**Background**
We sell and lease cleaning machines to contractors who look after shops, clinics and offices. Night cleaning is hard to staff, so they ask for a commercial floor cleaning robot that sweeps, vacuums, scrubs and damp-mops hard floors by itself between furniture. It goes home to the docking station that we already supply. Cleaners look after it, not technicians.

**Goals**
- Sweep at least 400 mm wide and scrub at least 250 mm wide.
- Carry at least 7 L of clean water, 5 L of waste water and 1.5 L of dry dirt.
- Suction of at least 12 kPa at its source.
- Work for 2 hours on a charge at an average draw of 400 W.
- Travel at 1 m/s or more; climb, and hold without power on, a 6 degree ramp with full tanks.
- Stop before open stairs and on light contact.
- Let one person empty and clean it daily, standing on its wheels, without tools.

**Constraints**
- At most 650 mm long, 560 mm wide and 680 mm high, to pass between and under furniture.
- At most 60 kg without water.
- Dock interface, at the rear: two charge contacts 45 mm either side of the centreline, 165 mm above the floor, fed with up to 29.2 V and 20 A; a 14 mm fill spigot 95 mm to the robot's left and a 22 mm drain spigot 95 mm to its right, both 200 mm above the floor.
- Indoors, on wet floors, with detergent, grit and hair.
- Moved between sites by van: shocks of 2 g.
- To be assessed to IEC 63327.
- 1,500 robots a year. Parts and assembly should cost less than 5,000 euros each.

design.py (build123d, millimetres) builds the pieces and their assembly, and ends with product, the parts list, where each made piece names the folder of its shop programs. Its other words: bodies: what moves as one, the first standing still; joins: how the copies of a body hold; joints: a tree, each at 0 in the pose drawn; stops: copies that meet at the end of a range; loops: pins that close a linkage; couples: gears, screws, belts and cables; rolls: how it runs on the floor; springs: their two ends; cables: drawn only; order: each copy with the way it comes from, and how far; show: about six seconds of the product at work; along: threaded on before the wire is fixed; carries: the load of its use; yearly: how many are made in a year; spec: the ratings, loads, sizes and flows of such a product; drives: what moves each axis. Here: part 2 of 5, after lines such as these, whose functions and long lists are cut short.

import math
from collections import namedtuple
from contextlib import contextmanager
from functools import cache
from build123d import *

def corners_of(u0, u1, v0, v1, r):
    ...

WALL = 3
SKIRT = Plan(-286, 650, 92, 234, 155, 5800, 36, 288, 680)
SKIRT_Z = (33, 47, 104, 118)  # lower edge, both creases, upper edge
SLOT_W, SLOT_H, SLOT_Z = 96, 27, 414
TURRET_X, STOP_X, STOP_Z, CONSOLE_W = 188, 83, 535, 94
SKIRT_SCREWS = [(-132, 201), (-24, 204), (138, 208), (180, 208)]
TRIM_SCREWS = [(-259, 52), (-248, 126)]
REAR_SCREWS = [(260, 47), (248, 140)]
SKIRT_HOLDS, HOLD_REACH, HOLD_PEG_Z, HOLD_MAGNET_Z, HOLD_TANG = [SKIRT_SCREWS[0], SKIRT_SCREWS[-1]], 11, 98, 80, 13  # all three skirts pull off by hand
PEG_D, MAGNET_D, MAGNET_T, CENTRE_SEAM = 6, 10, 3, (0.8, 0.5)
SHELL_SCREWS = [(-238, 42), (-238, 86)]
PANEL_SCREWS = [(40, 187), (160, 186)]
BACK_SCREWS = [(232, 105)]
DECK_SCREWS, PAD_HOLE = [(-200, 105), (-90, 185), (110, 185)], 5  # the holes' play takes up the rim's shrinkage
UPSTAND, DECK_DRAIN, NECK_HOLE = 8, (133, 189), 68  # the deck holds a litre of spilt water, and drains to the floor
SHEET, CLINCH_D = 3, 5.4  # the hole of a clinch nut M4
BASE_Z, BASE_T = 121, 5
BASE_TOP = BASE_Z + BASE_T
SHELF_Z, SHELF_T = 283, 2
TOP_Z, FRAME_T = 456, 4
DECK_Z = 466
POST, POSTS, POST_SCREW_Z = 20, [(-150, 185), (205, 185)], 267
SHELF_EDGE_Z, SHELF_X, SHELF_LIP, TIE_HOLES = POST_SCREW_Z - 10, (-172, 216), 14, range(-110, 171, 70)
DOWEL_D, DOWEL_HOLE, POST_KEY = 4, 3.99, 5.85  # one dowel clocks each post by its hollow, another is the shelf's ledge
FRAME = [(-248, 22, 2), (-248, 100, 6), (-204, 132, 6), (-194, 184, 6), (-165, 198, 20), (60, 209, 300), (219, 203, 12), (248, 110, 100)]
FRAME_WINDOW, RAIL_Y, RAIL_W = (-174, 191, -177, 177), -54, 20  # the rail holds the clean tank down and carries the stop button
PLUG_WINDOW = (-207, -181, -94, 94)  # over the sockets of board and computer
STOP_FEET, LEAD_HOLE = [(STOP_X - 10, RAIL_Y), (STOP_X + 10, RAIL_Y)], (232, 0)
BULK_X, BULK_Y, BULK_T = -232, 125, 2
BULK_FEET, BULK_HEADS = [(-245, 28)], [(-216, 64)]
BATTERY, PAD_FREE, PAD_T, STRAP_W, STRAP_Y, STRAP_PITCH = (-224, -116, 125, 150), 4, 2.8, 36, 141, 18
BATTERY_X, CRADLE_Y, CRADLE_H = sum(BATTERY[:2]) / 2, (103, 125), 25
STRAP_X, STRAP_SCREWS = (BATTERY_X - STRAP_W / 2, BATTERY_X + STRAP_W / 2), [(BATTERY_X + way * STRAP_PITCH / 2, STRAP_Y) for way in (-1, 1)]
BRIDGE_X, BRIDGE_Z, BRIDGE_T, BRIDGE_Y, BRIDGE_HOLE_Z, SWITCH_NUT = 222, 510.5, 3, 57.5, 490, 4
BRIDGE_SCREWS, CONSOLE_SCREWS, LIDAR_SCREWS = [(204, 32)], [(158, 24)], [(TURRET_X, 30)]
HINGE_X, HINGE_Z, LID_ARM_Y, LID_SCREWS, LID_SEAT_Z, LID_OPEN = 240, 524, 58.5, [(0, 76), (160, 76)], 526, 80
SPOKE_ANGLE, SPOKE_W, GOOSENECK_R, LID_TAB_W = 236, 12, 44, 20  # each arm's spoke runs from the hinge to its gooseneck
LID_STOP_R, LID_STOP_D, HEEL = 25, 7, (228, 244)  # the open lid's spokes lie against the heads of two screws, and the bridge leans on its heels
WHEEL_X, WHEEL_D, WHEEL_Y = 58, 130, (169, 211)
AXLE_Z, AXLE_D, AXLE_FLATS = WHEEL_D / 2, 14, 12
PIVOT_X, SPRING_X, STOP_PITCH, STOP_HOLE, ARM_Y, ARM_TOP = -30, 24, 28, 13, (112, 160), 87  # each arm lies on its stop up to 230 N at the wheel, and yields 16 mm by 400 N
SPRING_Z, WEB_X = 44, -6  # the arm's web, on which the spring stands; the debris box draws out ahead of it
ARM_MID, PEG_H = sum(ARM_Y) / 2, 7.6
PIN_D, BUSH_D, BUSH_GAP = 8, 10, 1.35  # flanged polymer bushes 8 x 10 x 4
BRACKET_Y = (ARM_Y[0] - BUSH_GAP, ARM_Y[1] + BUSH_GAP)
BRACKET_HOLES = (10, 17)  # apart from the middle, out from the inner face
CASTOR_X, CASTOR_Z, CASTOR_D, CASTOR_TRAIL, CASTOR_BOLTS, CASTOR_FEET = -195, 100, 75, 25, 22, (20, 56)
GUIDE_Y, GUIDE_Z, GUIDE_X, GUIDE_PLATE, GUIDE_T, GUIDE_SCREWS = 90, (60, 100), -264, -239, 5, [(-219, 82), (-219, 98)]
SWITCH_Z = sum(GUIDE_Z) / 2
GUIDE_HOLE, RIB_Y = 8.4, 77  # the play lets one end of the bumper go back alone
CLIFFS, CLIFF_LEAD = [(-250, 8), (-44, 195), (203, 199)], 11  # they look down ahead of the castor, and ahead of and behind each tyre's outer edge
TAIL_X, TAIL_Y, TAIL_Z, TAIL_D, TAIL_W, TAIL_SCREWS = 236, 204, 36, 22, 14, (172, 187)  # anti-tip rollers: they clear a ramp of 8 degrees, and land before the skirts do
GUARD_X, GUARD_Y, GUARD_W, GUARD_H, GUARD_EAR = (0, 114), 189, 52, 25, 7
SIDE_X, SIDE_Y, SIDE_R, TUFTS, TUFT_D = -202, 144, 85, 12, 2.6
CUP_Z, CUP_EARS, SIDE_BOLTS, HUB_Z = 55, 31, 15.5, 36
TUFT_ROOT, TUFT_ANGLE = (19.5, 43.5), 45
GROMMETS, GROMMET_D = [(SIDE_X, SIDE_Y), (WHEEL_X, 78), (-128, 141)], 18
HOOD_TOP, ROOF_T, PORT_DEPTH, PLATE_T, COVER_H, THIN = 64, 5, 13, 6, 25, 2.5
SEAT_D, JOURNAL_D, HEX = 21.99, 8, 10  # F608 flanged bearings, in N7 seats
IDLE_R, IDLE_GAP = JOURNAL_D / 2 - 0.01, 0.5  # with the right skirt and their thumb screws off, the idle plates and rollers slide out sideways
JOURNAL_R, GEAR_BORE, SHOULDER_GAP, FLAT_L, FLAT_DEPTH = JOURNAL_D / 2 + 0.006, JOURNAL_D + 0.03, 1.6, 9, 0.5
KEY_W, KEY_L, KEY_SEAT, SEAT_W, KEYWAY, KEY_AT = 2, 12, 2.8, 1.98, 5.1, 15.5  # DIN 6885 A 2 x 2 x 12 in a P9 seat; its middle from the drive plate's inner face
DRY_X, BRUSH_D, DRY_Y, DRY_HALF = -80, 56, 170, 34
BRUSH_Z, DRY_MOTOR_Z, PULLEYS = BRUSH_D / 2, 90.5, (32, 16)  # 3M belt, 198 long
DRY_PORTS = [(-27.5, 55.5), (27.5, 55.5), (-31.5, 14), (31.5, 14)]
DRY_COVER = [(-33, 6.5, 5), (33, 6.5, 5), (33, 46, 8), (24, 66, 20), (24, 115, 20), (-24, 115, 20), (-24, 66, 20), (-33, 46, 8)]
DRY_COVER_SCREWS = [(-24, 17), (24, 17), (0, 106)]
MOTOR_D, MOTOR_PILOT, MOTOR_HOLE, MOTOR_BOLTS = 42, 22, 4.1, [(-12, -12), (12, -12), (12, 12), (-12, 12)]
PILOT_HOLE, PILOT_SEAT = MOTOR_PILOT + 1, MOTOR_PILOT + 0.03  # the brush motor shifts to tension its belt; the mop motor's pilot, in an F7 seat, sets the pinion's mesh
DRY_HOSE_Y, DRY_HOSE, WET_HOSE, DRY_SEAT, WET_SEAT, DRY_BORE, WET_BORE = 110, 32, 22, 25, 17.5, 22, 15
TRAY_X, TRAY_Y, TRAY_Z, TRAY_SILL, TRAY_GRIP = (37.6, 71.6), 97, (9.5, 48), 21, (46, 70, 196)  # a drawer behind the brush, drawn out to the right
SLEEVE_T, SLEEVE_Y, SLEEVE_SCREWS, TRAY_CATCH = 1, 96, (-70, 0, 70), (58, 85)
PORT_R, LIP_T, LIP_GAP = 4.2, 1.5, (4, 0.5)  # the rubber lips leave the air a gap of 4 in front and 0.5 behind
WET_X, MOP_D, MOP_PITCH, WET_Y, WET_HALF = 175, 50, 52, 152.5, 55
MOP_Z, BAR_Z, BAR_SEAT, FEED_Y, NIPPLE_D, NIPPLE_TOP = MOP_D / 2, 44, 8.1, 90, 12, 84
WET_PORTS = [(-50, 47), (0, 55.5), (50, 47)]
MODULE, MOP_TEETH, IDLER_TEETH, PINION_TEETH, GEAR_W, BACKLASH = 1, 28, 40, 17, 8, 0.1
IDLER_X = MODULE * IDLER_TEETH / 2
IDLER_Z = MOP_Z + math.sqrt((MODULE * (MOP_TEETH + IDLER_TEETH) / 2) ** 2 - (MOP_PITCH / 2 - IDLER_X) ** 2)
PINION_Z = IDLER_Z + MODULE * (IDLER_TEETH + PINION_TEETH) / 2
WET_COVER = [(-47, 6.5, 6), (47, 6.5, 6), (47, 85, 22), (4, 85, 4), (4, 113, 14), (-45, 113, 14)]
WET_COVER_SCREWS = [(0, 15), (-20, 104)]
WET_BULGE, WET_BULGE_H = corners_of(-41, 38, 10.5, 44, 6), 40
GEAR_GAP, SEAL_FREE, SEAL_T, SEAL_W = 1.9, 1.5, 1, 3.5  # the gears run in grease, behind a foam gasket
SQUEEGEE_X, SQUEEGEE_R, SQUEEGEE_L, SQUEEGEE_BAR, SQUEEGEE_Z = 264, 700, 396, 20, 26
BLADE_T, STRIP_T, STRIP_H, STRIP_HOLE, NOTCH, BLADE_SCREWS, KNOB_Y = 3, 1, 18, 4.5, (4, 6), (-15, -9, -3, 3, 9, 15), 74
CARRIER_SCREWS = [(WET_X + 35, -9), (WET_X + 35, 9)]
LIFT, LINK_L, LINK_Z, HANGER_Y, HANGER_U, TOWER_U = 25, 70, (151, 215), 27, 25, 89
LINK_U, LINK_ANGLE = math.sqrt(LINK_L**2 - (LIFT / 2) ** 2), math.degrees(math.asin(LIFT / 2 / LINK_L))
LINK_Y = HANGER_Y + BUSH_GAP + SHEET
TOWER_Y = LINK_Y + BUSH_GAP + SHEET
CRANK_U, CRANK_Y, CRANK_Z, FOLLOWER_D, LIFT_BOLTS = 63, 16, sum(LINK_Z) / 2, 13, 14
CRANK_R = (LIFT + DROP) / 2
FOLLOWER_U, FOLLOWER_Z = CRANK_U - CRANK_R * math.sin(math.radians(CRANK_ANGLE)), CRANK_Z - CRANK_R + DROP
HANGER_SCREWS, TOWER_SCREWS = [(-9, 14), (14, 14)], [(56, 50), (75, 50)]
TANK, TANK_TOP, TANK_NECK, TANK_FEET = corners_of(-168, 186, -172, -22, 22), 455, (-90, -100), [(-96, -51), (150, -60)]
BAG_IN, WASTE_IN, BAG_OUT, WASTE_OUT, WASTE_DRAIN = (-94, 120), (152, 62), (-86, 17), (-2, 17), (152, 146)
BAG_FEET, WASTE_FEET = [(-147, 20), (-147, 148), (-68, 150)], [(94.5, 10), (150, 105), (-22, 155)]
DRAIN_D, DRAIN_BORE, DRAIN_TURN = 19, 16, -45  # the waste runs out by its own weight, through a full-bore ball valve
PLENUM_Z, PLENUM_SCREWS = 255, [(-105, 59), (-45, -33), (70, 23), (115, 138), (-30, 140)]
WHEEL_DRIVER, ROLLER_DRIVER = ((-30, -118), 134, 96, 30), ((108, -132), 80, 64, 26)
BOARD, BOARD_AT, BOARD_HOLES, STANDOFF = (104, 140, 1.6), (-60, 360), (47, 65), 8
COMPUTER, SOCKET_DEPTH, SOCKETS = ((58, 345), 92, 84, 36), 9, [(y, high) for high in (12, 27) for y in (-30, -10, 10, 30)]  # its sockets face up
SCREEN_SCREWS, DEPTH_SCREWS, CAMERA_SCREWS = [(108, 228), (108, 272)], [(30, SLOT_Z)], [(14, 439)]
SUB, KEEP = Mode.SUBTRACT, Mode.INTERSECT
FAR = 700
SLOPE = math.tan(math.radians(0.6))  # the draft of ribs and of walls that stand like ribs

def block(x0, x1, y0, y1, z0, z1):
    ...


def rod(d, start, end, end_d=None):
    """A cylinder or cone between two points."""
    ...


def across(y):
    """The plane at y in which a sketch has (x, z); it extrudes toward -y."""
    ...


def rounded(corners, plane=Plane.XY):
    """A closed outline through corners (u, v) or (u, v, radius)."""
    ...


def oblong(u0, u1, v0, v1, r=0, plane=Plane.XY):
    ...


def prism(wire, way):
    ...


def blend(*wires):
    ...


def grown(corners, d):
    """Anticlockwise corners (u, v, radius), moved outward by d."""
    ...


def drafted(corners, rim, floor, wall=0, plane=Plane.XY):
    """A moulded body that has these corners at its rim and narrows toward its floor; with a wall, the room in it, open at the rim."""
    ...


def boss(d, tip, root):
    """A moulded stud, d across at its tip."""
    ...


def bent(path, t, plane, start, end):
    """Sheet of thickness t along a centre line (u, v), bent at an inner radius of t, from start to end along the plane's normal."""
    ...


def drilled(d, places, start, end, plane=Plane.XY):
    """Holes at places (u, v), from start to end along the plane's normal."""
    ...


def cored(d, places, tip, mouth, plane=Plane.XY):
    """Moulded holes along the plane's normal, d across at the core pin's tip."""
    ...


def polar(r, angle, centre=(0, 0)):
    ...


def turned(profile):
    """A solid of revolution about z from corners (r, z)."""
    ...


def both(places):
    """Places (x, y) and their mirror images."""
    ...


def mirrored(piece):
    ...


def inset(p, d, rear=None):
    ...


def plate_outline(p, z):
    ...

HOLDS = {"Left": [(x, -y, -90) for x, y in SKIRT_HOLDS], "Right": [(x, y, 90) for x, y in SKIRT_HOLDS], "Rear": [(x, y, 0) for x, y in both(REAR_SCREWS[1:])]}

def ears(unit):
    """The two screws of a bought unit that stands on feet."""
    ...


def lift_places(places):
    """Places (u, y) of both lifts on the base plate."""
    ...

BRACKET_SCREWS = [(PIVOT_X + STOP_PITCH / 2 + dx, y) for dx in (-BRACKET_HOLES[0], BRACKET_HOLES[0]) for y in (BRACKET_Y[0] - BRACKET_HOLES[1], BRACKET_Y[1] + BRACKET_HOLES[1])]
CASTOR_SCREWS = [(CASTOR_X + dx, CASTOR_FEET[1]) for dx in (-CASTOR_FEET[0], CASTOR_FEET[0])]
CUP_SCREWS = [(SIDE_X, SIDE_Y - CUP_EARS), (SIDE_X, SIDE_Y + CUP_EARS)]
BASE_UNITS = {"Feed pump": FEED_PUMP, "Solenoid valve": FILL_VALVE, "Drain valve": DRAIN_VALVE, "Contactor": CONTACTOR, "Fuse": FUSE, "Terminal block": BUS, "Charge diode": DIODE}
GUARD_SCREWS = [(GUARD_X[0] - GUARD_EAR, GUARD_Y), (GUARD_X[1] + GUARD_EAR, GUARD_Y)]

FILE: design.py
TAIL_FEET, POST_KEYS = [(TAIL_X, y) for y in TAIL_SCREWS], [(x - POST_KEY, y - POST_KEY) for x, y in POSTS]
CLIFF_LEADS = [(x, y + CLIFF_LEAD) for x, y in CLIFFS[1:]]
TANGS = [polar(-HOLD_TANG, way, (x, y)) for holds in HOLDS.values() for x, y, way in holds]


def make_base_plate():
    m4 = both(SKIRT_SCREWS + TRIM_SCREWS + REAR_SCREWS + BULK_FEET + STRAP_SCREWS + GUARD_SCREWS + CUP_SCREWS + [(SPRING_X, ARM_MID)]) + [p for unit in BASE_UNITS.values() for p in ears(unit)]
    tapped = [(4, m4), (5, both(BRACKET_SCREWS + CASTOR_SCREWS + GUIDE_SCREWS + TAIL_FEET)), (3, both(CLIFFS))]
    plain = [(4.5, lift_places(TOWER_SCREWS)), (6.6, both(POSTS) + TANGS), (DOWEL_HOLE, both(POST_KEYS))]
    ways = [(50, [(DRY_X, DRY_HOSE_Y)]), (24, [(WET_X, FEED_Y), WASTE_DRAIN]), (12, [DECK_DRAIN]), (6, both(CLIFF_LEADS)), (GROMMET_D, both(GROMMETS))]
    with BuildPart() as plate:
        with BuildSketch(Plane.XY.offset(BASE_Z)):
            add(Face(plate_outline(inset(SKIRT, 17), 0)))
            windows = [corners_of(WHEEL_X - 56, WHEEL_X + 54, *sorted((side * (WHEEL_Y[0] - 3), side * 260)), 6) for side in (-1, 1)]
            windows += [corners_of(DRY_X - 28, DRY_X + 28, -260, -92, 6), corners_of(DRY_X - 29, DRY_X + 26, -34, 34, 4), corners_of(232, 300, -22, 40, 15)]
            windows += [[(WET_X - 49, -187, 6), (WET_X + 9, -187, 6), (WET_X + 9, -34, 4), (WET_X + 29, -34, 4), (WET_X + 29, 34, 4), (WET_X - 26, 34, 4), (WET_X - 26, -30, 4), (WET_X - 49, -30, 6)]]
            add([Face(rounded(window)) for window in windows], mode=SUB)
            for d, places in tapped + plain + ways:
                with Locations(*places):
                    Circle(d / 2, mode=SUB)
        extrude(amount=BASE_T)
    return plate.part


def post_section():
    """A square extrusion with a screw port on two webs."""
    with BuildSketch() as section:
        RectangleRounded(POST, POST, 1.5)
        RectangleRounded(POST - 4, POST - 4, 0.8, mode=SUB)
        Rectangle(POST - 2, 2)
        Circle(4.75)
        Circle(2.5, mode=SUB)
    return section.sketch


POST_L, POST_THREAD, LEDGE_Z = TOP_Z - BASE_TOP, 16, SHELF_EDGE_Z - DOWEL_D / 2


def make_post():
    with BuildPart() as post:
        extrude(post_section(), amount=POST_L)
        add(drilled(6, [(0, 0)], 0, POST_THREAD) + drilled(6, [(0, 0)], POST_L, POST_L - POST_THREAD), mode=SUB)
        add(drilled(4.5, [(0, POST_SCREW_Z - BASE_TOP)], -POST, POST, Plane.XZ) + drilled(DOWEL_HOLE, [(0, LEDGE_Z - BASE_TOP)], -POST, POST, Plane.XZ), mode=SUB)
    return post.part


def make_shelf():
    y, z = POSTS[0][1] - POST / 2 - SHELF_T / 2, SHELF_Z + SHELF_T / 2
    with BuildPart() as shelf:
        add(bent([(-y, SHELF_EDGE_Z), (-y, z), (y, z), (y, SHELF_EDGE_Z)], SHELF_T, Plane.YZ, *SHELF_X))
        lip = SHELF_X[0] - 1.5 * SHELF_T  # keeps drips off the battery
        add(bent([(SHELF_X[0] + 10, z), (lip, z), (lip, SHELF_Z + SHELF_LIP)], SHELF_T, Plane.XZ, 2 * SHELF_T - y, y - 2 * SHELF_T))
        add(drilled(CLINCH_D, [(x, POST_SCREW_Z) for x, _ in POSTS], -200, 200, Plane.XZ) + drilled(6, [(x, SHELF_EDGE_Z + 7) for x in TIE_HOLES], -200, 200, Plane.XZ), mode=SUB)
        with BuildSketch(Plane.XY.offset(SHELF_Z)):
            holes = [(4, PLENUM_SCREWS + ears(WHEEL_DRIVER) + ears(ROLLER_DRIVER)), (3.9, BAG_FEET + WASTE_FEET), (DRY_HOSE + 2, [BAG_IN]), (WET_HOSE + 2, [WASTE_IN]), (36.4, [BAG_OUT, WASTE_OUT]), (DRAIN_D + 2, [WASTE_DRAIN]), (31, TANK_FEET)]
            for d, places in holes:
                with Locations(*places):
                    Circle(d / 2)
        extrude(amount=SHELF_T, mode=SUB)
    return shelf.part


def make_top_frame():
    half = [(-224, 22, 4), *FRAME]
    with BuildPart() as frame:
        with BuildSketch(Plane.XY.offset(TOP_Z)):
            add(Face(rounded([(x, -y, r) for x, y, r in half] + half[::-1])))
            add([Face(oblong(*FRAME_WINDOW[:2], *ys, 12)) for ys in ((FRAME_WINDOW[2], RAIL_Y - RAIL_W / 2), (RAIL_Y + RAIL_W / 2, FRAME_WINDOW[3]))], mode=SUB)
            add([Face(oblong(*PLUG_WINDOW[:2], *ys, 8)) for ys in ((PLUG_WINDOW[2], RAIL_Y - RAIL_W / 2), (RAIL_Y + RAIL_W / 2, PLUG_WINDOW[3]))], mode=SUB)
            for d, places in ((4, both(SHELL_SCREWS + PANEL_SCREWS + BACK_SCREWS + DECK_SCREWS + BRIDGE_SCREWS) + STOP_FEET), (4.5, both(BULK_HEADS)), (6.6, both(POSTS)), (14, [DECK_DRAIN]), (GROMMET_D, [LEAD_HOLE])):
                with Locations(*places):
                    Circle(d / 2, mode=SUB)
        extrude(amount=FRAME_T)
    return frame.part


BOARD_SCREWS = [(BOARD_AT[0] + u * BOARD_HOLES[0], BOARD_AT[1] + v * BOARD_HOLES[1]) for u in (-1, 1) for v in (-1, 1)]
COMPUTER_SCREWS = [(COMPUTER[0][0], COMPUTER[0][1] + v * (COMPUTER[1] / 2 + 5)) for v in (-1, 1)]
FACE_SCREWS = [(side * y, z) for y, z in SCREEN_SCREWS + DEPTH_SCREWS + CAMERA_SCREWS for side in (-1, 1)]


def make_bulkhead():
    """It carries display and cameras in front, board and computer behind."""
    t, x = BULK_T, BULK_X + BULK_T / 2
    with BuildPart() as bulkhead:
        add(block(BULK_X, BULK_X + t, -BULK_Y + 2 * t, BULK_Y - 2 * t, BASE_TOP + 2 * t, TOP_Z - 2 * t))
        add(bent([(x - 22, BASE_TOP + t / 2), (x, BASE_TOP + t / 2), (x, 200)], t, Plane.XZ, -40, 40))
        add([bent([(x, 400), (x, TOP_Z - t / 2), (x + 24, TOP_Z - t / 2)], t, Plane.XZ, side * 40, side * 90) for side in (-1, 1)])
        add(bent([(x + 40, -BULK_Y + t / 2), (x, -BULK_Y + t / 2), (x, BULK_Y - t / 2), (x + 40, BULK_Y - t / 2)], t, Plane.XY, 305, 420))
        add(drilled(4.5, both(BULK_FEET), BASE_TOP, BASE_TOP + t) + drilled(CLINCH_D, both(BULK_HEADS), TOP_Z - t, TOP_Z), mode=SUB)
        for d, places in ((3.4, FACE_SCREWS), (4.2, BOARD_SCREWS), (4, COMPUTER_SCREWS), (14, [(4, 330), (0, SLOT_Z)]), (10, [(0, 440)])):
            add(drilled(d, places, BULK_X, BULK_X + t, Plane.YZ), mode=SUB)
    return bulkhead.part


PAD = corners_of(*(way * (BATTERY[1] - BATTERY[0] - 8) / 2 for way in (-1, 1)), -12, 12, 3)


def make_battery_pad():
    """The strap squeezes it by 30%."""
    with BuildPart() as pad:
        with BuildSketch():
            add(Face(rounded(PAD)))
        extrude(amount=PAD_FREE)
    return pad.part


def make_battery_strap():
    t = SHELF_T
    y, foot, top = BATTERY[2] + 0.5 + 1.5 * t, BASE_TOP + 1.5 * t, BASE_TOP + PAD_T + BATTERY[3] + t / 2
    with BuildPart() as strap:
        add(bent([(-y - 21, foot), (-y, foot), (-y, top), (y, top), (y, foot), (y + 21, foot)], t, Plane.YZ, *STRAP_X))
        add(drilled(4.5, both(STRAP_SCREWS), foot - t, foot + t), mode=SUB)
    return strap.part


def make_battery_cradle():
    """Its upturned ends stop the battery fore and aft; its ear lies under the strap's foot. x runs from the battery's middle."""
    t = SHELF_T
    x, z = BATTERY[1] - BATTERY_X + 0.5 + t / 2, BASE_TOP + t / 2
    with BuildPart() as cradle:
        with BuildSketch(Plane.XY.offset(BASE_TOP)):
            add(Face(oblong(-STRAP_W / 2, STRAP_W / 2, CRADLE_Y[0] + 5, STRAP_Y + 9, 4)))
            with Locations((-STRAP_PITCH / 2, STRAP_Y), (STRAP_PITCH / 2, STRAP_Y)):
                Circle(2.25, mode=SUB)
        extrude(amount=t)
        add(bent([(-x, BASE_TOP + CRADLE_H), (-x, z), (x, z), (x, BASE_TOP + CRADLE_H)], t, Plane.XZ, -CRADLE_Y[1], -CRADLE_Y[0]))
        add(drilled(6, [(way * (SIDE_X - BATTERY_X), CUP_SCREWS[0][1]) for way in (-1, 1)], BASE_TOP, BASE_TOP + t), mode=SUB)  # over the tip of the motor cup's screw
    return cradle.part


def make_skirt_bracket():
    """It shares the screw of a panel's foot, and a tang in the base plate clocks it; x runs from that screw toward the skirt."""
    t = SHELF_T
    foot, leg = SKIRT_Z[3] - t / 2, HOLD_REACH - t / 2
    with BuildPart() as bracket:
        add(bent([(-HOLD_TANG, BASE_TOP - 0.5), (-HOLD_TANG, foot), (leg, foot), (leg, HOLD_MAGNET_Z - 10)], t, Plane.XZ, -9, 9))
        fillet(bracket.edges().filter_by(Axis.X).group_by(Axis.Z)[0], 4)
        add([block(-FAR, -7, way * 2.9, way * FAR, 0, FAR) for way in (-1, 1)], mode=SUB)
        add([upright(4.5, foot - t, foot + t), *drilled(PEG_D + 0.4, [(0, HOLD_PEG_Z)], leg - t, leg + t, Plane.YZ)], mode=SUB)
    return bracket.part


LID_STOP = polar((SPOKE_W + LID_STOP_D) / 2, SPOKE_ANGLE - LID_OPEN - 90, polar(LID_STOP_R, SPOKE_ANGLE - LID_OPEN, (HINGE_X, HINGE_Z)))


def make_bridge():
    """It carries lidar, console, and the lid's hinges and stops."""
    t = BRIDGE_T
    x, y, foot = BRIDGE_X - t / 2, BRIDGE_Y - t / 2, DECK_Z + WALL + t / 2
    (u, v), (front, back), root, low, high, eye = LID_STOP, HEEL, BRIDGE_X + t, 476, 503, 5
    ear = [(root, low), (front, low, 3), (front, DECK_Z + WALL, 1), (back, DECK_Z + WALL, 1), (HINGE_X + 7.3, 505, 10), (HINGE_X + 7.3, HINGE_Z + 8, 7)]
    ear += [(u + 2, v + eye, eye), (u - eye, v + eye, eye), (u - eye, v - 2, eye), (front, 515, 10), (front, high, 3), (root, high)]
    with BuildPart() as bridge:
        add(bent([(back, -y), (x, -y), (x, y), (back, y)], t, Plane.XY, low, high))
        with BuildSketch(across(BRIDGE_Y), across(t - BRIDGE_Y)):
            add(Face(rounded(ear)))
            with Locations(LID_STOP):
                Circle(2, mode=SUB)
        extrude(amount=t)
        add(bent([(196, foot), (x, foot), (x, BRIDGE_Z - t / 2), (146, BRIDGE_Z - t / 2)], t, Plane.XZ, -40, 40))
        add(drilled(4.5, both(BRIDGE_SCREWS), foot - t, foot + t) + drilled(10, both(BRIDGE_SCREWS), 500, 520), mode=SUB)
        add(drilled(CLINCH_D, both(CONSOLE_SCREWS + LIDAR_SCREWS), 500, 520) + drilled(8, [(HINGE_X, HINGE_Z)], -70, 70, Plane.XZ), mode=SUB)
        add(drilled(GROMMET_D, [(0, BRIDGE_HOLE_Z)], 210, 230, Plane.YZ), mode=SUB)
    return bridge.part


def make_stop_bracket():
    """The stop switch's nut rests on it, so that a blow on the button goes into the frame."""
    t = SHEET
    foot, top, leg = DECK_Z + WALL + t / 2, STOP_Z - WALL - SWITCH_NUT - t / 2, RAIL_Y + 16
    with BuildPart() as bracket:
        add(bent([(RAIL_Y - 9, foot), (leg, foot), (leg, top), (19, top)], t, Plane.YZ, STOP_X - 19, STOP_X + 19))
        add(drilled(4.5, STOP_FEET, foot - t, foot + t) + drilled(23, [(STOP_X, 0)], top - t, top + t), mode=SUB)
    return bracket.part


@cache
def make_left_lid_arm():
    """A gooseneck that swings round the console's edge."""
    t, axis = SHEET, (HINGE_X, HINGE_Z)
    y, top, spoke = LID_ARM_Y + t / 2, LID_SEAT_Z - t / 2, GOOSENECK_R + SPOKE_W / 2
    with BuildPart() as arm:
        with BuildSketch(across(-LID_ARM_Y)) as side:
            with Locations(axis):
                Circle(GOOSENECK_R + SPOKE_W)
                Circle(GOOSENECK_R, mode=SUB)
            Polygon(axis, polar(90, 180, axis), polar(90, SPOKE_ANGLE, axis), align=None, mode=KEEP)
            with Locations(Location(polar(spoke / 2, SPOKE_ANGLE, axis), SPOKE_ANGLE)):
                SlotCenterToCenter(spoke, SPOKE_W)
            with Locations(axis):
                Circle(9)
                Circle(6, mode=SUB)
            add(Face(oblong(LID_SCREWS[0][0] - LID_TAB_W / 2, 191, LID_SEAT_Z - 21, LID_SEAT_Z - 2 * t, 0)))
            fillet(side.vertices().sort_by_distance(polar(GOOSENECK_R, SPOKE_ANGLE, axis))[0], 3)
        extrude(amount=t)
        add([bent([(-y, LID_SEAT_Z - 15), (-y, top), (-y - 25, top)], t, Plane.YZ, x - LID_TAB_W / 2, x + LID_TAB_W / 2) for x, _ in LID_SCREWS])
        add(drilled(3.9, [(x, -v) for x, v in LID_SCREWS], top - t, top + t), mode=SUB)
    return arm.part


def make_right_lid_arm():
    return mirrored(make_left_lid_arm())


# ---------------------------------------------------------------- running gear
def make_wheel_arm():
    """A channel that is open upward and at both ends; its origin is the pivot."""
    t, reach, step = SHEET, WHEEL_X - PIVOT_X, WEB_X - PIVOT_X
    y, top, web = (ARM_Y[1] - ARM_Y[0] - t) / 2, ARM_TOP - AXLE_Z, SPRING_Z - AXLE_Z - t / 2
    nose, tail, chin = -12, reach + 17, -14
    with BuildPart() as arm:
        add(bent([(-y, top), (-y, web), (y, web), (y, top)], t, Plane.YZ, nose, tail))
        with BuildSketch(across(30)):
            add(Face(rounded([(nose, chin, 8), (step, chin, 3.5), (step, web - t), (tail, web - t), (tail, top, 8), (nose, top, 8)])))
        extrude(amount=60, mode=KEEP)
        with BuildSketch(across(30)):
            Circle(BUSH_D / 2)
            with Locations((STOP_PITCH, (PIN_D - STOP_HOLE) / 2)):
                Circle(STOP_HOLE / 2)
        extrude(amount=60, mode=SUB)
        with BuildSketch(across(30)):
            with Locations((reach, 0)):
                Circle(AXLE_D / 2 + 0.1)
                Rectangle(AXLE_FLATS + 0.2, 20, mode=KEEP)
        extrude(amount=60, mode=SUB)
        add(drilled(4, [(SPRING_X - PIVOT_X, 0)], web - t, web + t), mode=SUB)
    return arm.part


def make_wheel_bracket():
    """Either hole takes the pivot or the stop pin; its face toward the arm is y = 0."""
    t, half = SHEET, STOP_PITCH / 2
    with BuildPart() as bracket:
        add(bent([(t / 2, AXLE_Z - 12), (t / 2, BASE_Z - t / 2), (BRACKET_HOLES[1] + 9, BASE_Z - t / 2)], t, Plane.YZ, -half - 11, half + 11))
        fillet(bracket.edges().filter_by(Axis.Y).group_by(Axis.Z)[0], 8)
        add([block(way * (BRACKET_HOLES[0] + 6), way * FAR, -FAR, FAR, BASE_Z - 2 * t - 1, FAR) for way in (-1, 1)], mode=SUB)  # room for the wheel
        add(drilled(PIN_D, [(-half, AXLE_Z), (half, AXLE_Z)], -5, 5, Plane.XZ), mode=SUB)
        add(drilled(5.5, [(way * BRACKET_HOLES[0], BRACKET_HOLES[1]) for way in (-1, 1)], BASE_Z - t, BASE_Z), mode=SUB)
    return bracket.part


CLIP_GROOVE, CLIP_GAP, PIN_END = (6, 0.8), 0.3, 2.8  # for an E-clip DIN 6799 6


def grooved_pin(grip):
    """It spans grip from z = 0, between two clips."""
    r, root, end = PIN_D / 2 - 0.025, CLIP_GROOVE[0] / 2, grip / 2 + CLIP_GAP + PIN_END
    half = [(0, end), (r - 0.6, end), (r, end - 0.6), (r, end - PIN_END + CLIP_GROOVE[1]), (root, end - PIN_END + CLIP_GROOVE[1]), (root, end - PIN_END), (r, end - PIN_END)]
    with BuildPart() as pin:
        with BuildSketch(Plane.XZ):
            Polygon(*((u, grip / 2 - v) for u, v in half), *((u, grip / 2 + v) for u, v in half[::-1]), align=None)
        revolve(axis=Axis.Z)
    return pin.part


WHEEL_GRIP = BRACKET_Y[1] - BRACKET_Y[0] + 2 * SHEET


def make_wheel_pin():
    return grooved_pin(WHEEL_GRIP)


def make_axle_spacer():
    with BuildPart() as spacer:
        with BuildSketch():
            Circle(10)
            Circle(AXLE_D / 2 + 0.25, mode=SUB)
        extrude(amount=ARM_Y[1] - ARM_Y[0] - 2 * SHEET)
        chamfer(spacer.edges().filter_by(GeomType.CIRCLE).group_by(SortBy.RADIUS)[-1], 0.5)
    return spacer.part


def make_spring_peg():
    with BuildPart() as peg:
        with BuildSketch(Plane.XZ):
            Polygon((2.25, 0), (12, 0), (12, 4.5), (10, PEG_H), (2.25, PEG_H), align=None)
        revolve(axis=Axis.Z)
    return peg.part


def coil(outer, wire, length):
    with BuildPart() as spring:
        with BuildSketch():
            Circle(outer / 2)
            Circle(outer / 2 - wire, mode=SUB)
        extrude(amount=length)
    return spring.part


WHEEL_SPRING, BUMPER_SPRING = (34, 4.5, BASE_Z - SPRING_Z), (12, 0.8, GUIDE_PLATE - GUIDE_X)  # outside, wire, fitted length


def make_wheel_spring():
    return coil(*WHEEL_SPRING)


def make_bumper_spring():
    return coil(*BUMPER_SPRING)


CASTOR_PLATE = [(u * CASTOR_BOLTS, v * CASTOR_BOLTS) for u in (-1, 1) for v in (-1, 1)]


def make_castor_bracket():
    t = SHEET
    low, high, y = CASTOR_Z + t / 2, BASE_Z - t / 2, CASTOR_FEET[1] - 16
    with BuildPart() as bracket:
        add(bent([(-y - 25, high), (-y, high), (-y, low), (y, low), (y, high), (y + 25, high)], t, Plane.YZ, -32, 32))
        add(drilled(5.5, CASTOR_PLATE + [(x - CASTOR_X, v) for x, v in both(CASTOR_SCREWS)], CASTOR_Z, BASE_Z), mode=SUB)
    return bracket.part


def make_bumper_bracket():
    """Each bears 1 kN, three times the push of both wheels."""
    t = GUIDE_T
    with BuildPart() as bracket:
        add(bent([(GUIDE_PLATE + t / 2, GUIDE_Z[0] - 11), (GUIDE_PLATE + t / 2, BASE_Z - t / 2), (GUIDE_SCREWS[0][0] + 9, BASE_Z - t / 2)], t, Plane.XZ, -20, 20))
        fillet(bracket.edges().filter_by(Axis.X).group_by(Axis.Z)[0], 8)
        add(drilled(GUIDE_HOLE, [(0, z) for z in GUIDE_Z], GUIDE_PLATE, GUIDE_PLATE + t, Plane.YZ) + drilled(6, [(0, SWITCH_Z + 3)], GUIDE_PLATE, GUIDE_PLATE + t, Plane.YZ), mode=SUB)
        add(drilled(5.5, [(x, y - GUIDE_Y) for x, y in GUIDE_SCREWS], BASE_Z - t, BASE_Z), mode=SUB)
    return bracket.part


def make_tail_leg():
    """It carries an anti-tip roller; x runs from the roller's axis."""
    t = SHEET
    y, z = TAIL_Y - t / 2, BASE_Z - t / 2
    with BuildPart() as leg:
        add(bent([(y, TAIL_Z - 8), (y, z), (TAIL_SCREWS[0] - 8, z)], t, Plane.YZ, -TAIL_W / 2, TAIL_W / 2))
        fillet(leg.edges().filter_by(Axis.Y).group_by(Axis.Z)[0], 5)
        add(drilled(5.5, [(0, v) for v in TAIL_SCREWS], z - t, z + t) + [rod(5, (0, y - t, TAIL_Z), (0, y + t, TAIL_Z))], mode=SUB)
    return leg.part


GUARD = corners_of(*GUARD_X, -GUARD_W / 2, GUARD_W / 2, 6)


def make_mudguard():
    """It roofs a wheel's window in the base plate; y runs from its middle."""
    holes = [(x, 0) for x, _ in GUARD_SCREWS]
    with BuildPart() as guard:
        with BuildSketch():
            with Locations((sum(GUARD_X) / 2, 0)):
                SlotCenterToCenter(holes[1][0] - holes[0][0], 11)
            with Locations(*holes):
                Circle(2.25, mode=SUB)
        extrude(amount=WALL)
        add(drafted(GUARD, 0, GUARD_H))
        add(drafted(GUARD, 0, GUARD_H, 2), mode=SUB)
    return guard.part


# ---------------------------------------------------------------- deck lifts
def make_lift_tower():
    """One cheek carries the motor; the crank goes in through the notch of the other."""
    t, front = SHEET, CRANK_U - 21
    y, u, foot = TOWER_Y - t / 2, TOWER_U + t / 2, BASE_TOP + t / 2
    with BuildPart() as tower:
        add(bent([(front, -y), (u, -y), (u, y), (front, y)], t, Plane.XY, BASE_TOP + 9, LINK_Z[1] + 11))
        fillet(tower.edges().filter_by(Axis.Y).group_by(Axis.Z)[-1].group_by(Axis.X)[0], 10)
        add([bent([(side * y, LINK_Z[0]), (side * y, foot), (side * (y + 25), foot)], t, Plane.YZ, front, TOWER_U - t) for side in (-1, 1)])
        add(drilled(PIN_D, [(LINK_U, z) for z in LINK_Z], -50, 50, Plane.XZ) + drilled(CLINCH_D, both(TOWER_SCREWS), BASE_TOP, BASE_TOP + t), mode=SUB)
        add(drilled(4.5, [(CRANK_U + a * LIFT_BOLTS, CRANK_Z + b * LIFT_BOLTS) for a in (-1, 1) for b in (-1, 1)], 0, 50, Plane.XZ), mode=SUB)
        add(drilled(14.2, [(CRANK_U, CRANK_Z)], 0, 50, Plane.XZ), mode=SUB)
        add(prism(oblong(0, CRANK_U + 20.5, CRANK_Z - 21, CRANK_Z + 21, 5, across(50)), (0, -50, 0)), mode=SUB)
    return tower.part


def make_lift_link():
    """Two bars on a web; its origin is the deck's pin."""
    t = SHEET
    y = LINK_Y - t / 2
    with BuildPart() as link:
        add(bent([(-y, 0), (-y, 13.5), (y, 13.5), (y, 0)], t, Plane.YZ, 30, 52))
        with BuildSketch(across(LINK_Y), across(t - LINK_Y)):
            with Locations((LINK_L / 2, 0)):
                SlotCenterToCenter(LINK_L, 18)
            with Locations((0, 0), (LINK_L, 0)):
                Circle(BUSH_D / 2, mode=SUB)
        extrude(amount=t)
    return link.part

def make_hanger():
    """A channel whose flanges run down to the hood, and are bent inward as its feet."""
    t = SHEET
    y, u, low = HANGER_Y - t / 2, t / 2 - HANGER_U, FOLLOWER_Z + FOLLOWER_D / 2
    foot, top, edge, toe = HOOD_TOP + t / 2, LINK_Z[1] - LIFT / 2 + 11, 11, 22
    flange = [(-HANGER_U, HOOD_TOP), (toe, HOOD_TOP), (toe, 80, 10), (edge, 105, 10), (edge, top, 10), (-HANGER_U, top)]
    with BuildPart() as hanger:
        add(bent([(toe, -y), (u, -y), (u, y), (toe, y)], t, Plane.XY, HOOD_TOP + 14, top))
        add([bent([(side * y, 100), (side * y, foot), (side * 6, foot)], t, Plane.YZ, 2 * t - HANGER_U, toe) for side in (-1, 1)])
        add(prism(rounded(flange, across(HANGER_Y)), (0, -2 * HANGER_Y, 0)), mode=KEEP)
        add(drilled(PIN_D, [(0, z - LIFT / 2) for z in LINK_Z], -40, 40, Plane.XZ) + drilled(4.5, both(HANGER_SCREWS), HOOD_TOP, HOOD_TOP + t), mode=SUB)
        with BuildSketch(across(HANGER_Y)):  # the tongue under which the crank's roller runs
            add(Face(rounded([(5, low), (CRANK_U + 4, low, 1), (CRANK_U + 4, low + 6, 2), (5, low + 24)])))
        extrude(amount=t)
    return hanger.part


def make_tower_pin():
    return grooved_pin(2 * TOWER_Y)


def make_hanger_pin():
    return grooved_pin(2 * LINK_Y)


CRANK_L, CRANK_SET, CRANK_DISC, CRANK_BORE = 44, 35, 7, 24


def make_crank():
    with BuildPart() as crank:
        with BuildSketch(Plane.XZ):
            Polygon((0, 0), (18.5, 0), (19, 0.5), (19, CRANK_DISC - 0.5), (18.5, CRANK_DISC), (8, CRANK_DISC), (8, CRANK_L - 0.5), (7.5, CRANK_L), (4.5, CRANK_L), (4, CRANK_L - 0.5), (4, CRANK_L - CRANK_BORE), (0, CRANK_L - CRANK_BORE), align=None)
        revolve(axis=Axis.Z)
        add([rod(5, (CRANK_R, 0, 0), (CRANK_R, 0, CRANK_DISC)), rod(4, (0, 0, CRANK_SET), (0, -9, CRANK_SET))], mode=SUB)
    return crank.part


# ---------------------------------------------------------------- side brushes
SIDE_MOTOR_SCREWS = [polar(SIDE_BOLTS, a) for a in (0, 120, 240)]


def cup_body(wall=0):
    return boss(44 - 2 * wall, (0, 0, CUP_Z + wall * 1.2), (0, 0, BASE_Z + bool(wall)))


def make_motor_cup():
    with BuildPart() as cup:
        with BuildSketch(Plane.XY.offset(BASE_Z - WALL)):
            SlotCenterToCenter(2 * CUP_EARS, 14, rotation=90)
            with Locations((0, CUP_EARS), (0, -CUP_EARS)):
                Circle(2.25, mode=SUB)
        extrude(amount=WALL)
        add(cup_body())
        add(cup_body(THIN), mode=SUB)
        add(drilled(12.1, [(0, 0)], CUP_Z, CUP_Z + 4) + drilled(3.4, SIDE_MOTOR_SCREWS, CUP_Z, CUP_Z + 4), mode=SUB)
    return cup.part


def tuft_axis(angle, along):
    """A point on a tuft's straight part, along from the hub's face."""
    r, z = polar(along, -TUFT_ANGLE, TUFT_ROOT)
    return (*polar(r, angle), z)


def make_brush_hub(holes=True):
    with BuildPart() as hub:
        with BuildSketch(Plane.XZ):
            Polygon((1.7, HUB_Z), (12, HUB_Z), (26, HUB_Z + 14), (26, HUB_Z + 16), (22.5, HUB_Z + 16), (9.5, HUB_Z + 3), (6.2, HUB_Z + 3), (6, HUB_Z + 15), (1.7, HUB_Z + 15), align=None)
        revolve(axis=Axis.Z)
        with BuildSketch(Plane.XY.offset(HUB_Z + 3)):  # 6 mm D-shaft
            Circle(3.02)
            with Locations((4.52, 0)):
                Rectangle(4, 8, mode=SUB)
        extrude(amount=14, taper=-0.6, mode=SUB)
        if holes:
            add([rod(TUFT_D, tuft_axis(360 * k / TUFTS, 1), tuft_axis(360 * k / TUFTS, -5)) for k in range(TUFTS)], mode=SUB)
    return hub.part


def make_tuft():
    bend, low = 23, TUFT_D / 2 - 0.03
    knee = tuft_axis(0, (TUFT_ROOT[1] - low - bend * (1 - math.cos(math.radians(TUFT_ANGLE)))) / math.sin(math.radians(TUFT_ANGLE)))
    flat = (knee[0] + bend * math.sin(math.radians(TUFT_ANGLE)), 0, low)
    with BuildPart() as tuft:
        with BuildLine() as path:
            root = Line(tuft_axis(0, -3.8), knee)
            TangentArc(knee, flat, tangent=root % 1)
            Line(flat, (SIDE_R, 0, low))
        with BuildSketch(Plane(root @ 0, z_dir=root % 0)):
            Circle(TUFT_D / 2 - 0.03)
        sweep(path=path.line)
    return tuft.part


# ---------------------------------------------------------------- decks: x runs from the deck's middle
def hood_section(half, low, ports, scrapers=()):
    """An extruded hood in (x, z), with screw ports for its end plates."""
    with BuildSketch() as section:
        add(Face(rounded([(-half, low, 1), (-half + WALL, low, 1), (-half + WALL, HOOD_TOP - ROOF_T, 3), (half - WALL, HOOD_TOP - ROOF_T, 3), (half - WALL, low, 1), (half, low, 1), (half, HOOD_TOP, 4), (-half, HOOD_TOP, 4)])))
        for x in scrapers:
            with Locations((x, MOP_D + 5.5)):  # it stands 1 into the pile and wrings it
                SlotOverall(13, 2.5, rotation=90)
        with Locations(*ports):
            Circle(PORT_R)
            Circle(1.65, mode=SUB)
    return section.sketch


def hood(section, y, ports, idle_ports):
    with BuildPart() as body:
        extrude(across(y) * section, amount=2 * y, dir=(0, -1, 0))
        add(drilled(4, ports, y, y - PORT_DEPTH, Plane.XZ) + drilled(4, idle_ports, -y, PORT_DEPTH - y, Plane.XZ), mode=SUB)
    return body.part


def dry_section():
    return hood_section(DRY_HALF, 12, DRY_PORTS)


def wet_section():
    return hood_section(WET_HALF, 14, WET_PORTS, (-MOP_PITCH / 2, MOP_PITCH / 2))


TRAY_WINDOW = (TRAY_Y - 4, TRAY_SILL, TRAY_Z[1] - 2, 6)  # half width, lower and upper edge, radius
DRY_THUMBS, WET_THUMBS, SLEEVE_Z = DRY_PORTS[:2], WET_PORTS[1:2], DRY_PORTS[1][1]


def make_brush_hood():
    with BuildPart() as body:
        add(hood(dry_section(), DRY_Y, DRY_PORTS, DRY_THUMBS))
        add(drilled(4, both(HANGER_SCREWS), HOOD_TOP - ROOF_T, HOOD_TOP) + drilled(DRY_SEAT, [(0, DRY_HOSE_Y)], HOOD_TOP - ROOF_T, HOOD_TOP), mode=SUB)
        add(prism(oblong(-TRAY_WINDOW[0], *TRAY_WINDOW, Plane.YZ.offset(20)), (20, 0, 0)), mode=SUB)
        add(drilled(4, [(y, SLEEVE_Z) for y in SLEEVE_SCREWS], 20, DRY_HALF, Plane.YZ), mode=SUB)
    return body.part


def lip_section(way, blade):
    """A rubber profile in (x, z) that grips the bead of the hood's front (-1) or rear (1) wall."""
    x, z = way * DRY_PORTS[3][0], DRY_PORTS[3][1]
    with BuildSketch() as section:
        add(Face(rounded(blade)))
        with Locations((x, z)):
            Circle(PORT_R + LIP_T)
            Circle(PORT_R - 0.1, mode=SUB)
        with Locations((way * (DRY_HALF - WALL / 2), z + PORT_R)):
            Rectangle(WALL, 2 * PORT_R, mode=SUB)
        with Locations((x, z + PORT_R + LIP_T)):
            Rectangle(4 * PORT_R, 3 * LIP_T, mode=SUB)
    return section.sketch


def front_lip_section():
    x, z = DRY_PORTS[2]
    return lip_section(-1, [(x - 0.5, LIP_GAP[0]), (x + 0.5, LIP_GAP[0]), (x + 1, z), (x - 1, z)])


def rear_lip_section():
    """The brush throws litter up this ramp, which folds back at a step."""
    x, z = DRY_PORTS[3]
    return lip_section(1, [(15, LIP_GAP[1]), (x - 1, z - 4.5), (x - 4, z - 2), (14.5, LIP_GAP[1] + 1)])


LIP_Y = DRY_Y - 0.5


def lip(section):
    with BuildPart() as body:
        extrude(across(LIP_Y) * section, amount=2 * LIP_Y, dir=(0, -1, 0))
    return body.part


def make_front_lip():
    return lip(front_lip_section())


def make_rear_lip():
    return lip(rear_lip_section())


WET_HOOD_SCREWS = both([(-u, y) for u, y in HANGER_SCREWS] + [(x - WET_X, KNOB_Y + y) for x, y in CARRIER_SCREWS])


def make_mop_hood():
    with BuildPart() as body:
        add(hood(wet_section(), WET_Y, WET_PORTS, WET_THUMBS))
        add(drilled(4, WET_HOOD_SCREWS, HOOD_TOP - ROOF_T, HOOD_TOP) + drilled(NIPPLE_D, [(0, FEED_Y)], BAR_Z, HOOD_TOP), mode=SUB)
    return body.part


def end_plate(corners, holes, ports=()):
    """Drawn in (x, z) with its thickness along local z; the ports' screws are countersunk."""
    with BuildPart() as plate:
        with BuildSketch():
            add(Face(rounded(corners)))
            for d, places in holes:
                with Locations(*places):
                    Circle(d / 2, mode=SUB)
        extrude(amount=PLATE_T)
        for x, z in ports:
            with Locations((x, z, PLATE_T)):
                CounterSinkHole(2.25, 4.5, counter_sink_angle=90)
    return plate.part


def motor_holes(x, z, pilot):
    return [(pilot, [(x, z)]), (MOTOR_HOLE, [(x + u, z + v) for u, v in MOTOR_BOLTS])]


DRY_FOOT = [(-44, 22, 2), (-38, 6.5, 2), (44, 6.5, 2), (48, 12, 2), (62, 12, 2), (62, 24, 2), (35, 28, 4)]
MOP_AXES = [(-MOP_PITCH / 2, MOP_Z), (MOP_PITCH / 2, MOP_Z)]
IDLER_AXES = [(-IDLER_X, IDLER_Z), (IDLER_X, IDLER_Z)]


def make_brush_drive_plate():
    corners = [*DRY_FOOT, (35, HOOD_TOP, 4), (24, 72, 4), (24, 115, 20), (-24, 115, 20), (-24, 72, 4), (-35, HOOD_TOP, 4), (-35, 32, 4)]
    return end_plate(corners, [(SEAT_D, [(0, BRUSH_Z)]), (4, DRY_COVER_SCREWS), *motor_holes(0, DRY_MOTOR_Z, PILOT_HOLE)], DRY_PORTS)


def make_brush_idle_plate():
    return end_plate([*DRY_FOOT[:2], (37, 6.5, 2), (37, 26, 2), (35, 32, 4), (35, HOOD_TOP, 4), (-35, HOOD_TOP, 4), (-35, 32, 4)], [(SEAT_D, [(0, BRUSH_Z)]), (4.3, DRY_THUMBS)])


def make_mop_drive_plate():
    """Its rear edge is cut back where the squeegee's front clamp passes."""
    corners = [(-WET_HALF - 1, 6.5, 8), (WET_HALF - 1, 6.5, 8), (WET_HALF - 1, 43, 1), (WET_HALF + 1, 45, 1), (WET_HALF + 1, 85, 22), (4, 85, 4), (4, 113, 14), (-45, 113, 14), (-47, 76, 6), (-WET_HALF - 1, HOOD_TOP, 4)]
    return end_plate(corners, [(SEAT_D, MOP_AXES), (JOURNAL_D, IDLER_AXES), (BAR_SEAT, [(0, BAR_Z)]), (4, WET_COVER_SCREWS), *motor_holes(-IDLER_X, PINION_Z, PILOT_SEAT)], WET_PORTS)


def make_mop_idle_plate():
    """The water bar's end is its dowel. It passes between the tyre and the rear skirt."""
    return end_plate([(-48, 8, 6), (46, 8, 6), (46, 30, 6), (18, HOOD_TOP, 6), (-48, HOOD_TOP, 4)], [(SEAT_D, MOP_AXES), (BAR_SEAT, [(0, BAR_Z)]), (4.3, WET_THUMBS)])


def key_bar(start, end, z, w=SEAT_W):
    """A parallel key, or its seat, on the +x side of a shaft."""
    with BuildPart() as bar:
        with BuildSketch(Plane.YZ.offset(start)):
            with Locations((0, z)):
                SlotOverall(KEY_L, w, rotation=90)
        extrude(amount=end - start)
    return bar.part


def roller_shaft(y, stub, seat):
    """Hexagon bar with a journal at each end; the long one, toward +z, has the seat of a set screw or key."""
    shoulder, r = y - SHOULDER_GAP, JOURNAL_R
    with BuildPart() as shaft:
        with BuildSketch(Plane.XY.offset(IDLE_GAP - shoulder)):
            RegularPolygon(HEX / 2, 6, major_radius=False)
        extrude(amount=2 * shoulder - IDLE_GAP)
        add(turned([(0, -y - PLATE_T), (IDLE_R - 0.5, -y - PLATE_T), (IDLE_R, -y - PLATE_T + 0.5), (IDLE_R, 0), (r, 0), (r, y + stub - 0.5), (r - 0.5, y + stub), (0, y + stub)]))
        add(seat, mode=SUB)
    return shaft.part


DRY_STUB, WET_STUB = 27, 23


def make_brush_shaft():
    return roller_shaft(DRY_Y, DRY_STUB, block(JOURNAL_R - FLAT_DEPTH, 10, -10, 10, DRY_Y + DRY_STUB - FLAT_L, DRY_Y + DRY_STUB))


def make_mop_shaft():
    return roller_shaft(WET_Y, WET_STUB, key_bar(KEY_SEAT, JOURNAL_D, WET_Y + KEY_AT))


def cover_bosses(body, places):
    """Solid screw bosses from the cover's floor to its rim, still to be cored."""
    return [boss(8, (x, z, 0), (x, z, 45)) & body for x, z in places]


def make_belt_cover():
    with BuildPart() as cover:
        add(drafted(DRY_COVER, 0, COVER_H))
        add(drafted(DRY_COVER, 0, COVER_H, THIN), mode=SUB)
        add(cover_bosses(drafted(DRY_COVER, 0, COVER_H, THIN / 2), DRY_COVER_SCREWS))
        add(cored(4.3, DRY_COVER_SCREWS, COVER_H, 0), mode=SUB)
    return cover.part


def gear_cover_body(wall=0):
    return drafted(WET_COVER, SEAL_T, COVER_H, wall) + drafted(WET_BULGE, COVER_H - 5, WET_BULGE_H, wall)


def make_gear_cover():
    with BuildPart() as cover:
        add(gear_cover_body())
        add(gear_cover_body(THIN), mode=SUB)
        add(cover_bosses(gear_cover_body(THIN / 2), WET_COVER_SCREWS))  # they stand proud of the rim, and set the gasket's squeeze
        add(cored(4.2, WET_COVER_SCREWS, WET_BULGE_H, 0), mode=SUB)
    return cover.part


def make_gear_gasket():
    with BuildPart() as ring:
        with BuildSketch():
            add(Face(rounded(WET_COVER)))
            add(Face(rounded(grown(WET_COVER, -SEAL_W))), mode=SUB)
        extrude(amount=SEAL_FREE)
    return ring.part


def teeth(count):
    """Involute teeth of 20 degrees, one of them on +x."""
    pitch = MODULE * count / 2
    base, tip, root = pitch * math.cos(math.radians(20)), pitch + MODULE, pitch - 1.25 * MODULE
    roll = lambda r: math.tan(a := math.acos(min(base / r, 1))) - a
    half = lambda r: math.degrees((math.pi * MODULE / 2 - BACKLASH) / (2 * pitch) + roll(pitch) - roll(r))
    start, edges = max(base, root), []
    for k in range(count):
        at = lambda r, way, k=k: polar(r, 360 * k / count + way * half(r))
        for way in (-1, 1):
            edges.append(Edge.make_three_point_arc(at(start, way), at((start + tip) / 2, way), at(tip, way)))
            if start > root:
                edges.append(Edge.make_line(at(root, way), at(start, way)))
        edges += [Edge.make_line(at(tip, -1), at(tip, 1)), Edge.make_line(at(root, 1), at(root, -1, k + 1))]
    return Face(Wire(edges))


GEAR_HUB, GEAR_SET, MOP_HUB, PINION_HUB = 7, GEAR_W + 3.5, 16, 14


def hub_gear(count, hub):
    with BuildPart() as gear:
        extrude(teeth(count), amount=GEAR_W, dir=(0, 0, 1))
        Cylinder(hub / 2, GEAR_W + GEAR_HUB, align=(Align.CENTER, Align.CENTER, Align.MIN))
        Hole(GEAR_BORE / 2)
        add([block(0, KEYWAY, -KEY_W / 2 - 0.01, KEY_W / 2 + 0.01, 0, GEAR_W + GEAR_HUB), rod(3, (0, 0, GEAR_SET), (hub, 0, GEAR_SET))], mode=SUB)  # the set screw bears on the key
    return gear.part


def make_mop_gear():
    return hub_gear(MOP_TEETH, MOP_HUB)


def make_pinion():
    return hub_gear(PINION_TEETH, PINION_HUB)


def make_idler_gear():
    with BuildPart() as gear:
        extrude(teeth(IDLER_TEETH), amount=GEAR_W, dir=(0, 0, 1))
        Hole(SEAT_D / 2)
    return gear.part


IDLER_SEAT = (GEAR_GAP + GEAR_W - 5.5, GEAR_GAP + GEAR_W + 1.5)  # the faces of its bearing, from the drive plate


def make_idler_stud():
    """Pressed into the drive plate up to its collar; a clip keeps the bearing on."""
    r, tight, groove, root = IDLE_R, JOURNAL_D / 2 + 0.02, IDLER_SEAT[1] + 0.1, CLIP_GROOVE[0] / 2
    tip = groove + PIN_END
    with BuildPart() as stud:
        with BuildSketch(Plane.XZ):
            foot = [(0, 0.2 - PLATE_T), (tight - 0.4, 0.2 - PLATE_T), (tight, 0.6 - PLATE_T), (tight, 0), (6, 0), (6, IDLER_SEAT[0]), (r, IDLER_SEAT[0])]
            Polygon(*foot, (r, groove), (root, groove), (root, groove + CLIP_GROOVE[1]), (r, groove + CLIP_GROOVE[1]), (r, tip - 0.6), (r - 0.6, tip), (0, tip), align=None)
        revolve(axis=Axis.Z)
    return stud.part


NOZZLES, NOZZLE_D, BAR_D, BAR_WALL, FEED_D = range(-135, 136, 30), 0.8, 8, 1, 4
BAR_ENDS = (-WET_Y - PLATE_T, WET_Y + PLATE_T)


def make_water_bar():
    with BuildPart() as bar:
        with BuildSketch(Plane.XY.offset(BAR_ENDS[0])):
            Circle(BAR_D / 2)
            Circle(BAR_D / 2 - BAR_WALL, mode=SUB)
        extrude(amount=BAR_ENDS[1] - BAR_ENDS[0])
        add(drilled(NOZZLE_D, [(0, z) for z in NOZZLES], -5, 5, Plane.YZ), mode=SUB)
        add(rod(FEED_D, (0, 0, -FEED_Y), (0, BAR_D, -FEED_Y)), mode=SUB)
    return bar.part


def make_water_nipple(crossed=True):
    """A banjo in the hood's roof: the water bar runs through it, and the feed tube leaves straight up."""
    r, low = NIPPLE_D / 2 - 0.03, BAR_Z - 6
    with BuildPart() as nipple:
        with BuildSketch(Plane.XZ):
            Polygon((0, low), (r - 1, low), (r, low + 1), (r, HOOD_TOP), (7, HOOD_TOP), (7, HOOD_TOP + 2), (3.25, HOOD_TOP + 2), (3.25, NIPPLE_TOP - 13), (3.75, NIPPLE_TOP - 13), (3.75, NIPPLE_TOP - 4), (2.9, NIPPLE_TOP), (0, NIPPLE_TOP), align=None)
        revolve(axis=Axis.Z)
        if crossed:
            add([upright(FEED_D, BAR_Z, NIPPLE_TOP), rod(BAR_SEAT, (0, -10, BAR_Z), (0, 10, BAR_Z))], mode=SUB)
    return nipple.part


def spigot(hose, bore, seat):
    """A hose tail that is pressed into its seat."""
    r = hose / 2
    with BuildPart() as body:
        with BuildSketch(Plane.XZ):
            Polygon((bore / 2, -5), (seat / 2 - 0.4, -5), (seat / 2 + 0.02, -4.5), (seat / 2 + 0.02, 0), (r + 1.5, 0), (r + 1.5, 2), (r, 2), (r, 17), (r - 1, 20), (bore / 2, 20), align=None)
        revolve(axis=Axis.Z)
    return body.part


def make_dry_spigot():
    return spigot(DRY_HOSE, DRY_BORE, DRY_SEAT)


def make_wet_spigot():
    return spigot(WET_HOSE, WET_BORE, WET_SEAT)


TRAY = corners_of(*TRAY_X, -TRAY_Y, TRAY_Y, 4)
TRAY_FLOOR = TRAY_Z[0] + 2.2


def make_debris_box():
    """An open drawer for coarse litter, with a sill toward the brush, a tongue to pull it by and a pip that clicks into its sleeve."""
    (low, top), (x0, x1, tip) = TRAY_Z, TRAY_GRIP
    taper = SLOPE * (top - TRAY_FLOOR)
    ring = lambda grow, z: rounded(grown(TRAY, grow), Plane.XY.offset(z))
    with BuildPart() as box:
        with BuildSketch(Plane.XY.offset(low)):
            add(Face(rounded(TRAY)))
            add(Face(rounded([(x0, TRAY_Y - 8), (x1, TRAY_Y - 8), (x1, SLEEVE_Y + 0.3), (x1 + 8, SLEEVE_Y + 0.3, 1), (x1 + 8, TRAY_Y + 5, 3), (x1, TRAY_Y + 16, 5), (x1, tip, 4), (x0, tip, 4)])))
        extrude(amount=TRAY_FLOOR - low)
        add(blend(ring(0, TRAY_FLOOR), ring(-taper, top)))
        add(blend(ring(-1.6 - 2 * taper, TRAY_FLOOR), ring(-1.6 - taper, top)), mode=SUB)
        add(prism(rounded([(-TRAY_Y + 6, TRAY_SILL, 3), (TRAY_Y - 6, TRAY_SILL, 3), (TRAY_Y - 5, top + 1), (-TRAY_Y + 5, top + 1)], Plane.YZ.offset(TRAY_X[0] - 1)), (5, 0, 0)), mode=SUB)
        add(drafted(corners_of(x0 + 3, x1 - 3, tip - 4, tip - 1.8, 0), TRAY_FLOOR, TRAY_FLOOR + 12))
        add(rod(6, (*TRAY_CATCH, low), (*TRAY_CATCH, low - 0.6), 3))
    return box.part


def make_box_sleeve():
    """The debris box's roof and runner, on the hood's rear wall."""
    t = SLEEVE_T
    wall, roof, back, ledge = DRY_HALF + t / 2, TRAY_Z[1] + 0.3 + t / 2, TRAY_X[1] + 0.8 + t / 2, TRAY_Z[0] - t / 2
    with BuildPart() as sleeve:
        add(bent([(wall, SLEEVE_Z + 6), (wall, roof), (back, roof), (back, ledge), (TRAY_GRIP[0], ledge)], t, Plane.XZ, -SLEEVE_Y, SLEEVE_Y))
        add(drilled(4.5, [(y, SLEEVE_Z) for y in SLEEVE_SCREWS], DRY_HALF, DRY_HALF + t, Plane.YZ) + drilled(6.5, [TRAY_CATCH], ledge - t, ledge + t), mode=SUB)
    return sleeve.part


# ---------------------------------------------------------------- squeegee: its origin is the centre of its curve
SQUEEGEE_HALF = math.degrees(SQUEEGEE_L / 2 / SQUEEGEE_R)
SQUEEGEE_TOP = SQUEEGEE_Z + SQUEEGEE_BAR / 2
BLADE_R = (SQUEEGEE_R - SQUEEGEE_BAR / 2 - BLADE_T, SQUEEGEE_R + SQUEEGEE_BAR / 2)
CLAMP_R = (BLADE_R[0] - STRIP_T, BLADE_R[1] + BLADE_T)
SEAL_OUTLINE = corners_of(-SQUEEGEE_BAR / 2 - 0.2, SQUEEGEE_BAR / 2 + 0.2, 0, SQUEEGEE_TOP - SQUEEGEE_BAR, 0.5)
NOTCHES = range(-14, 15, 4)
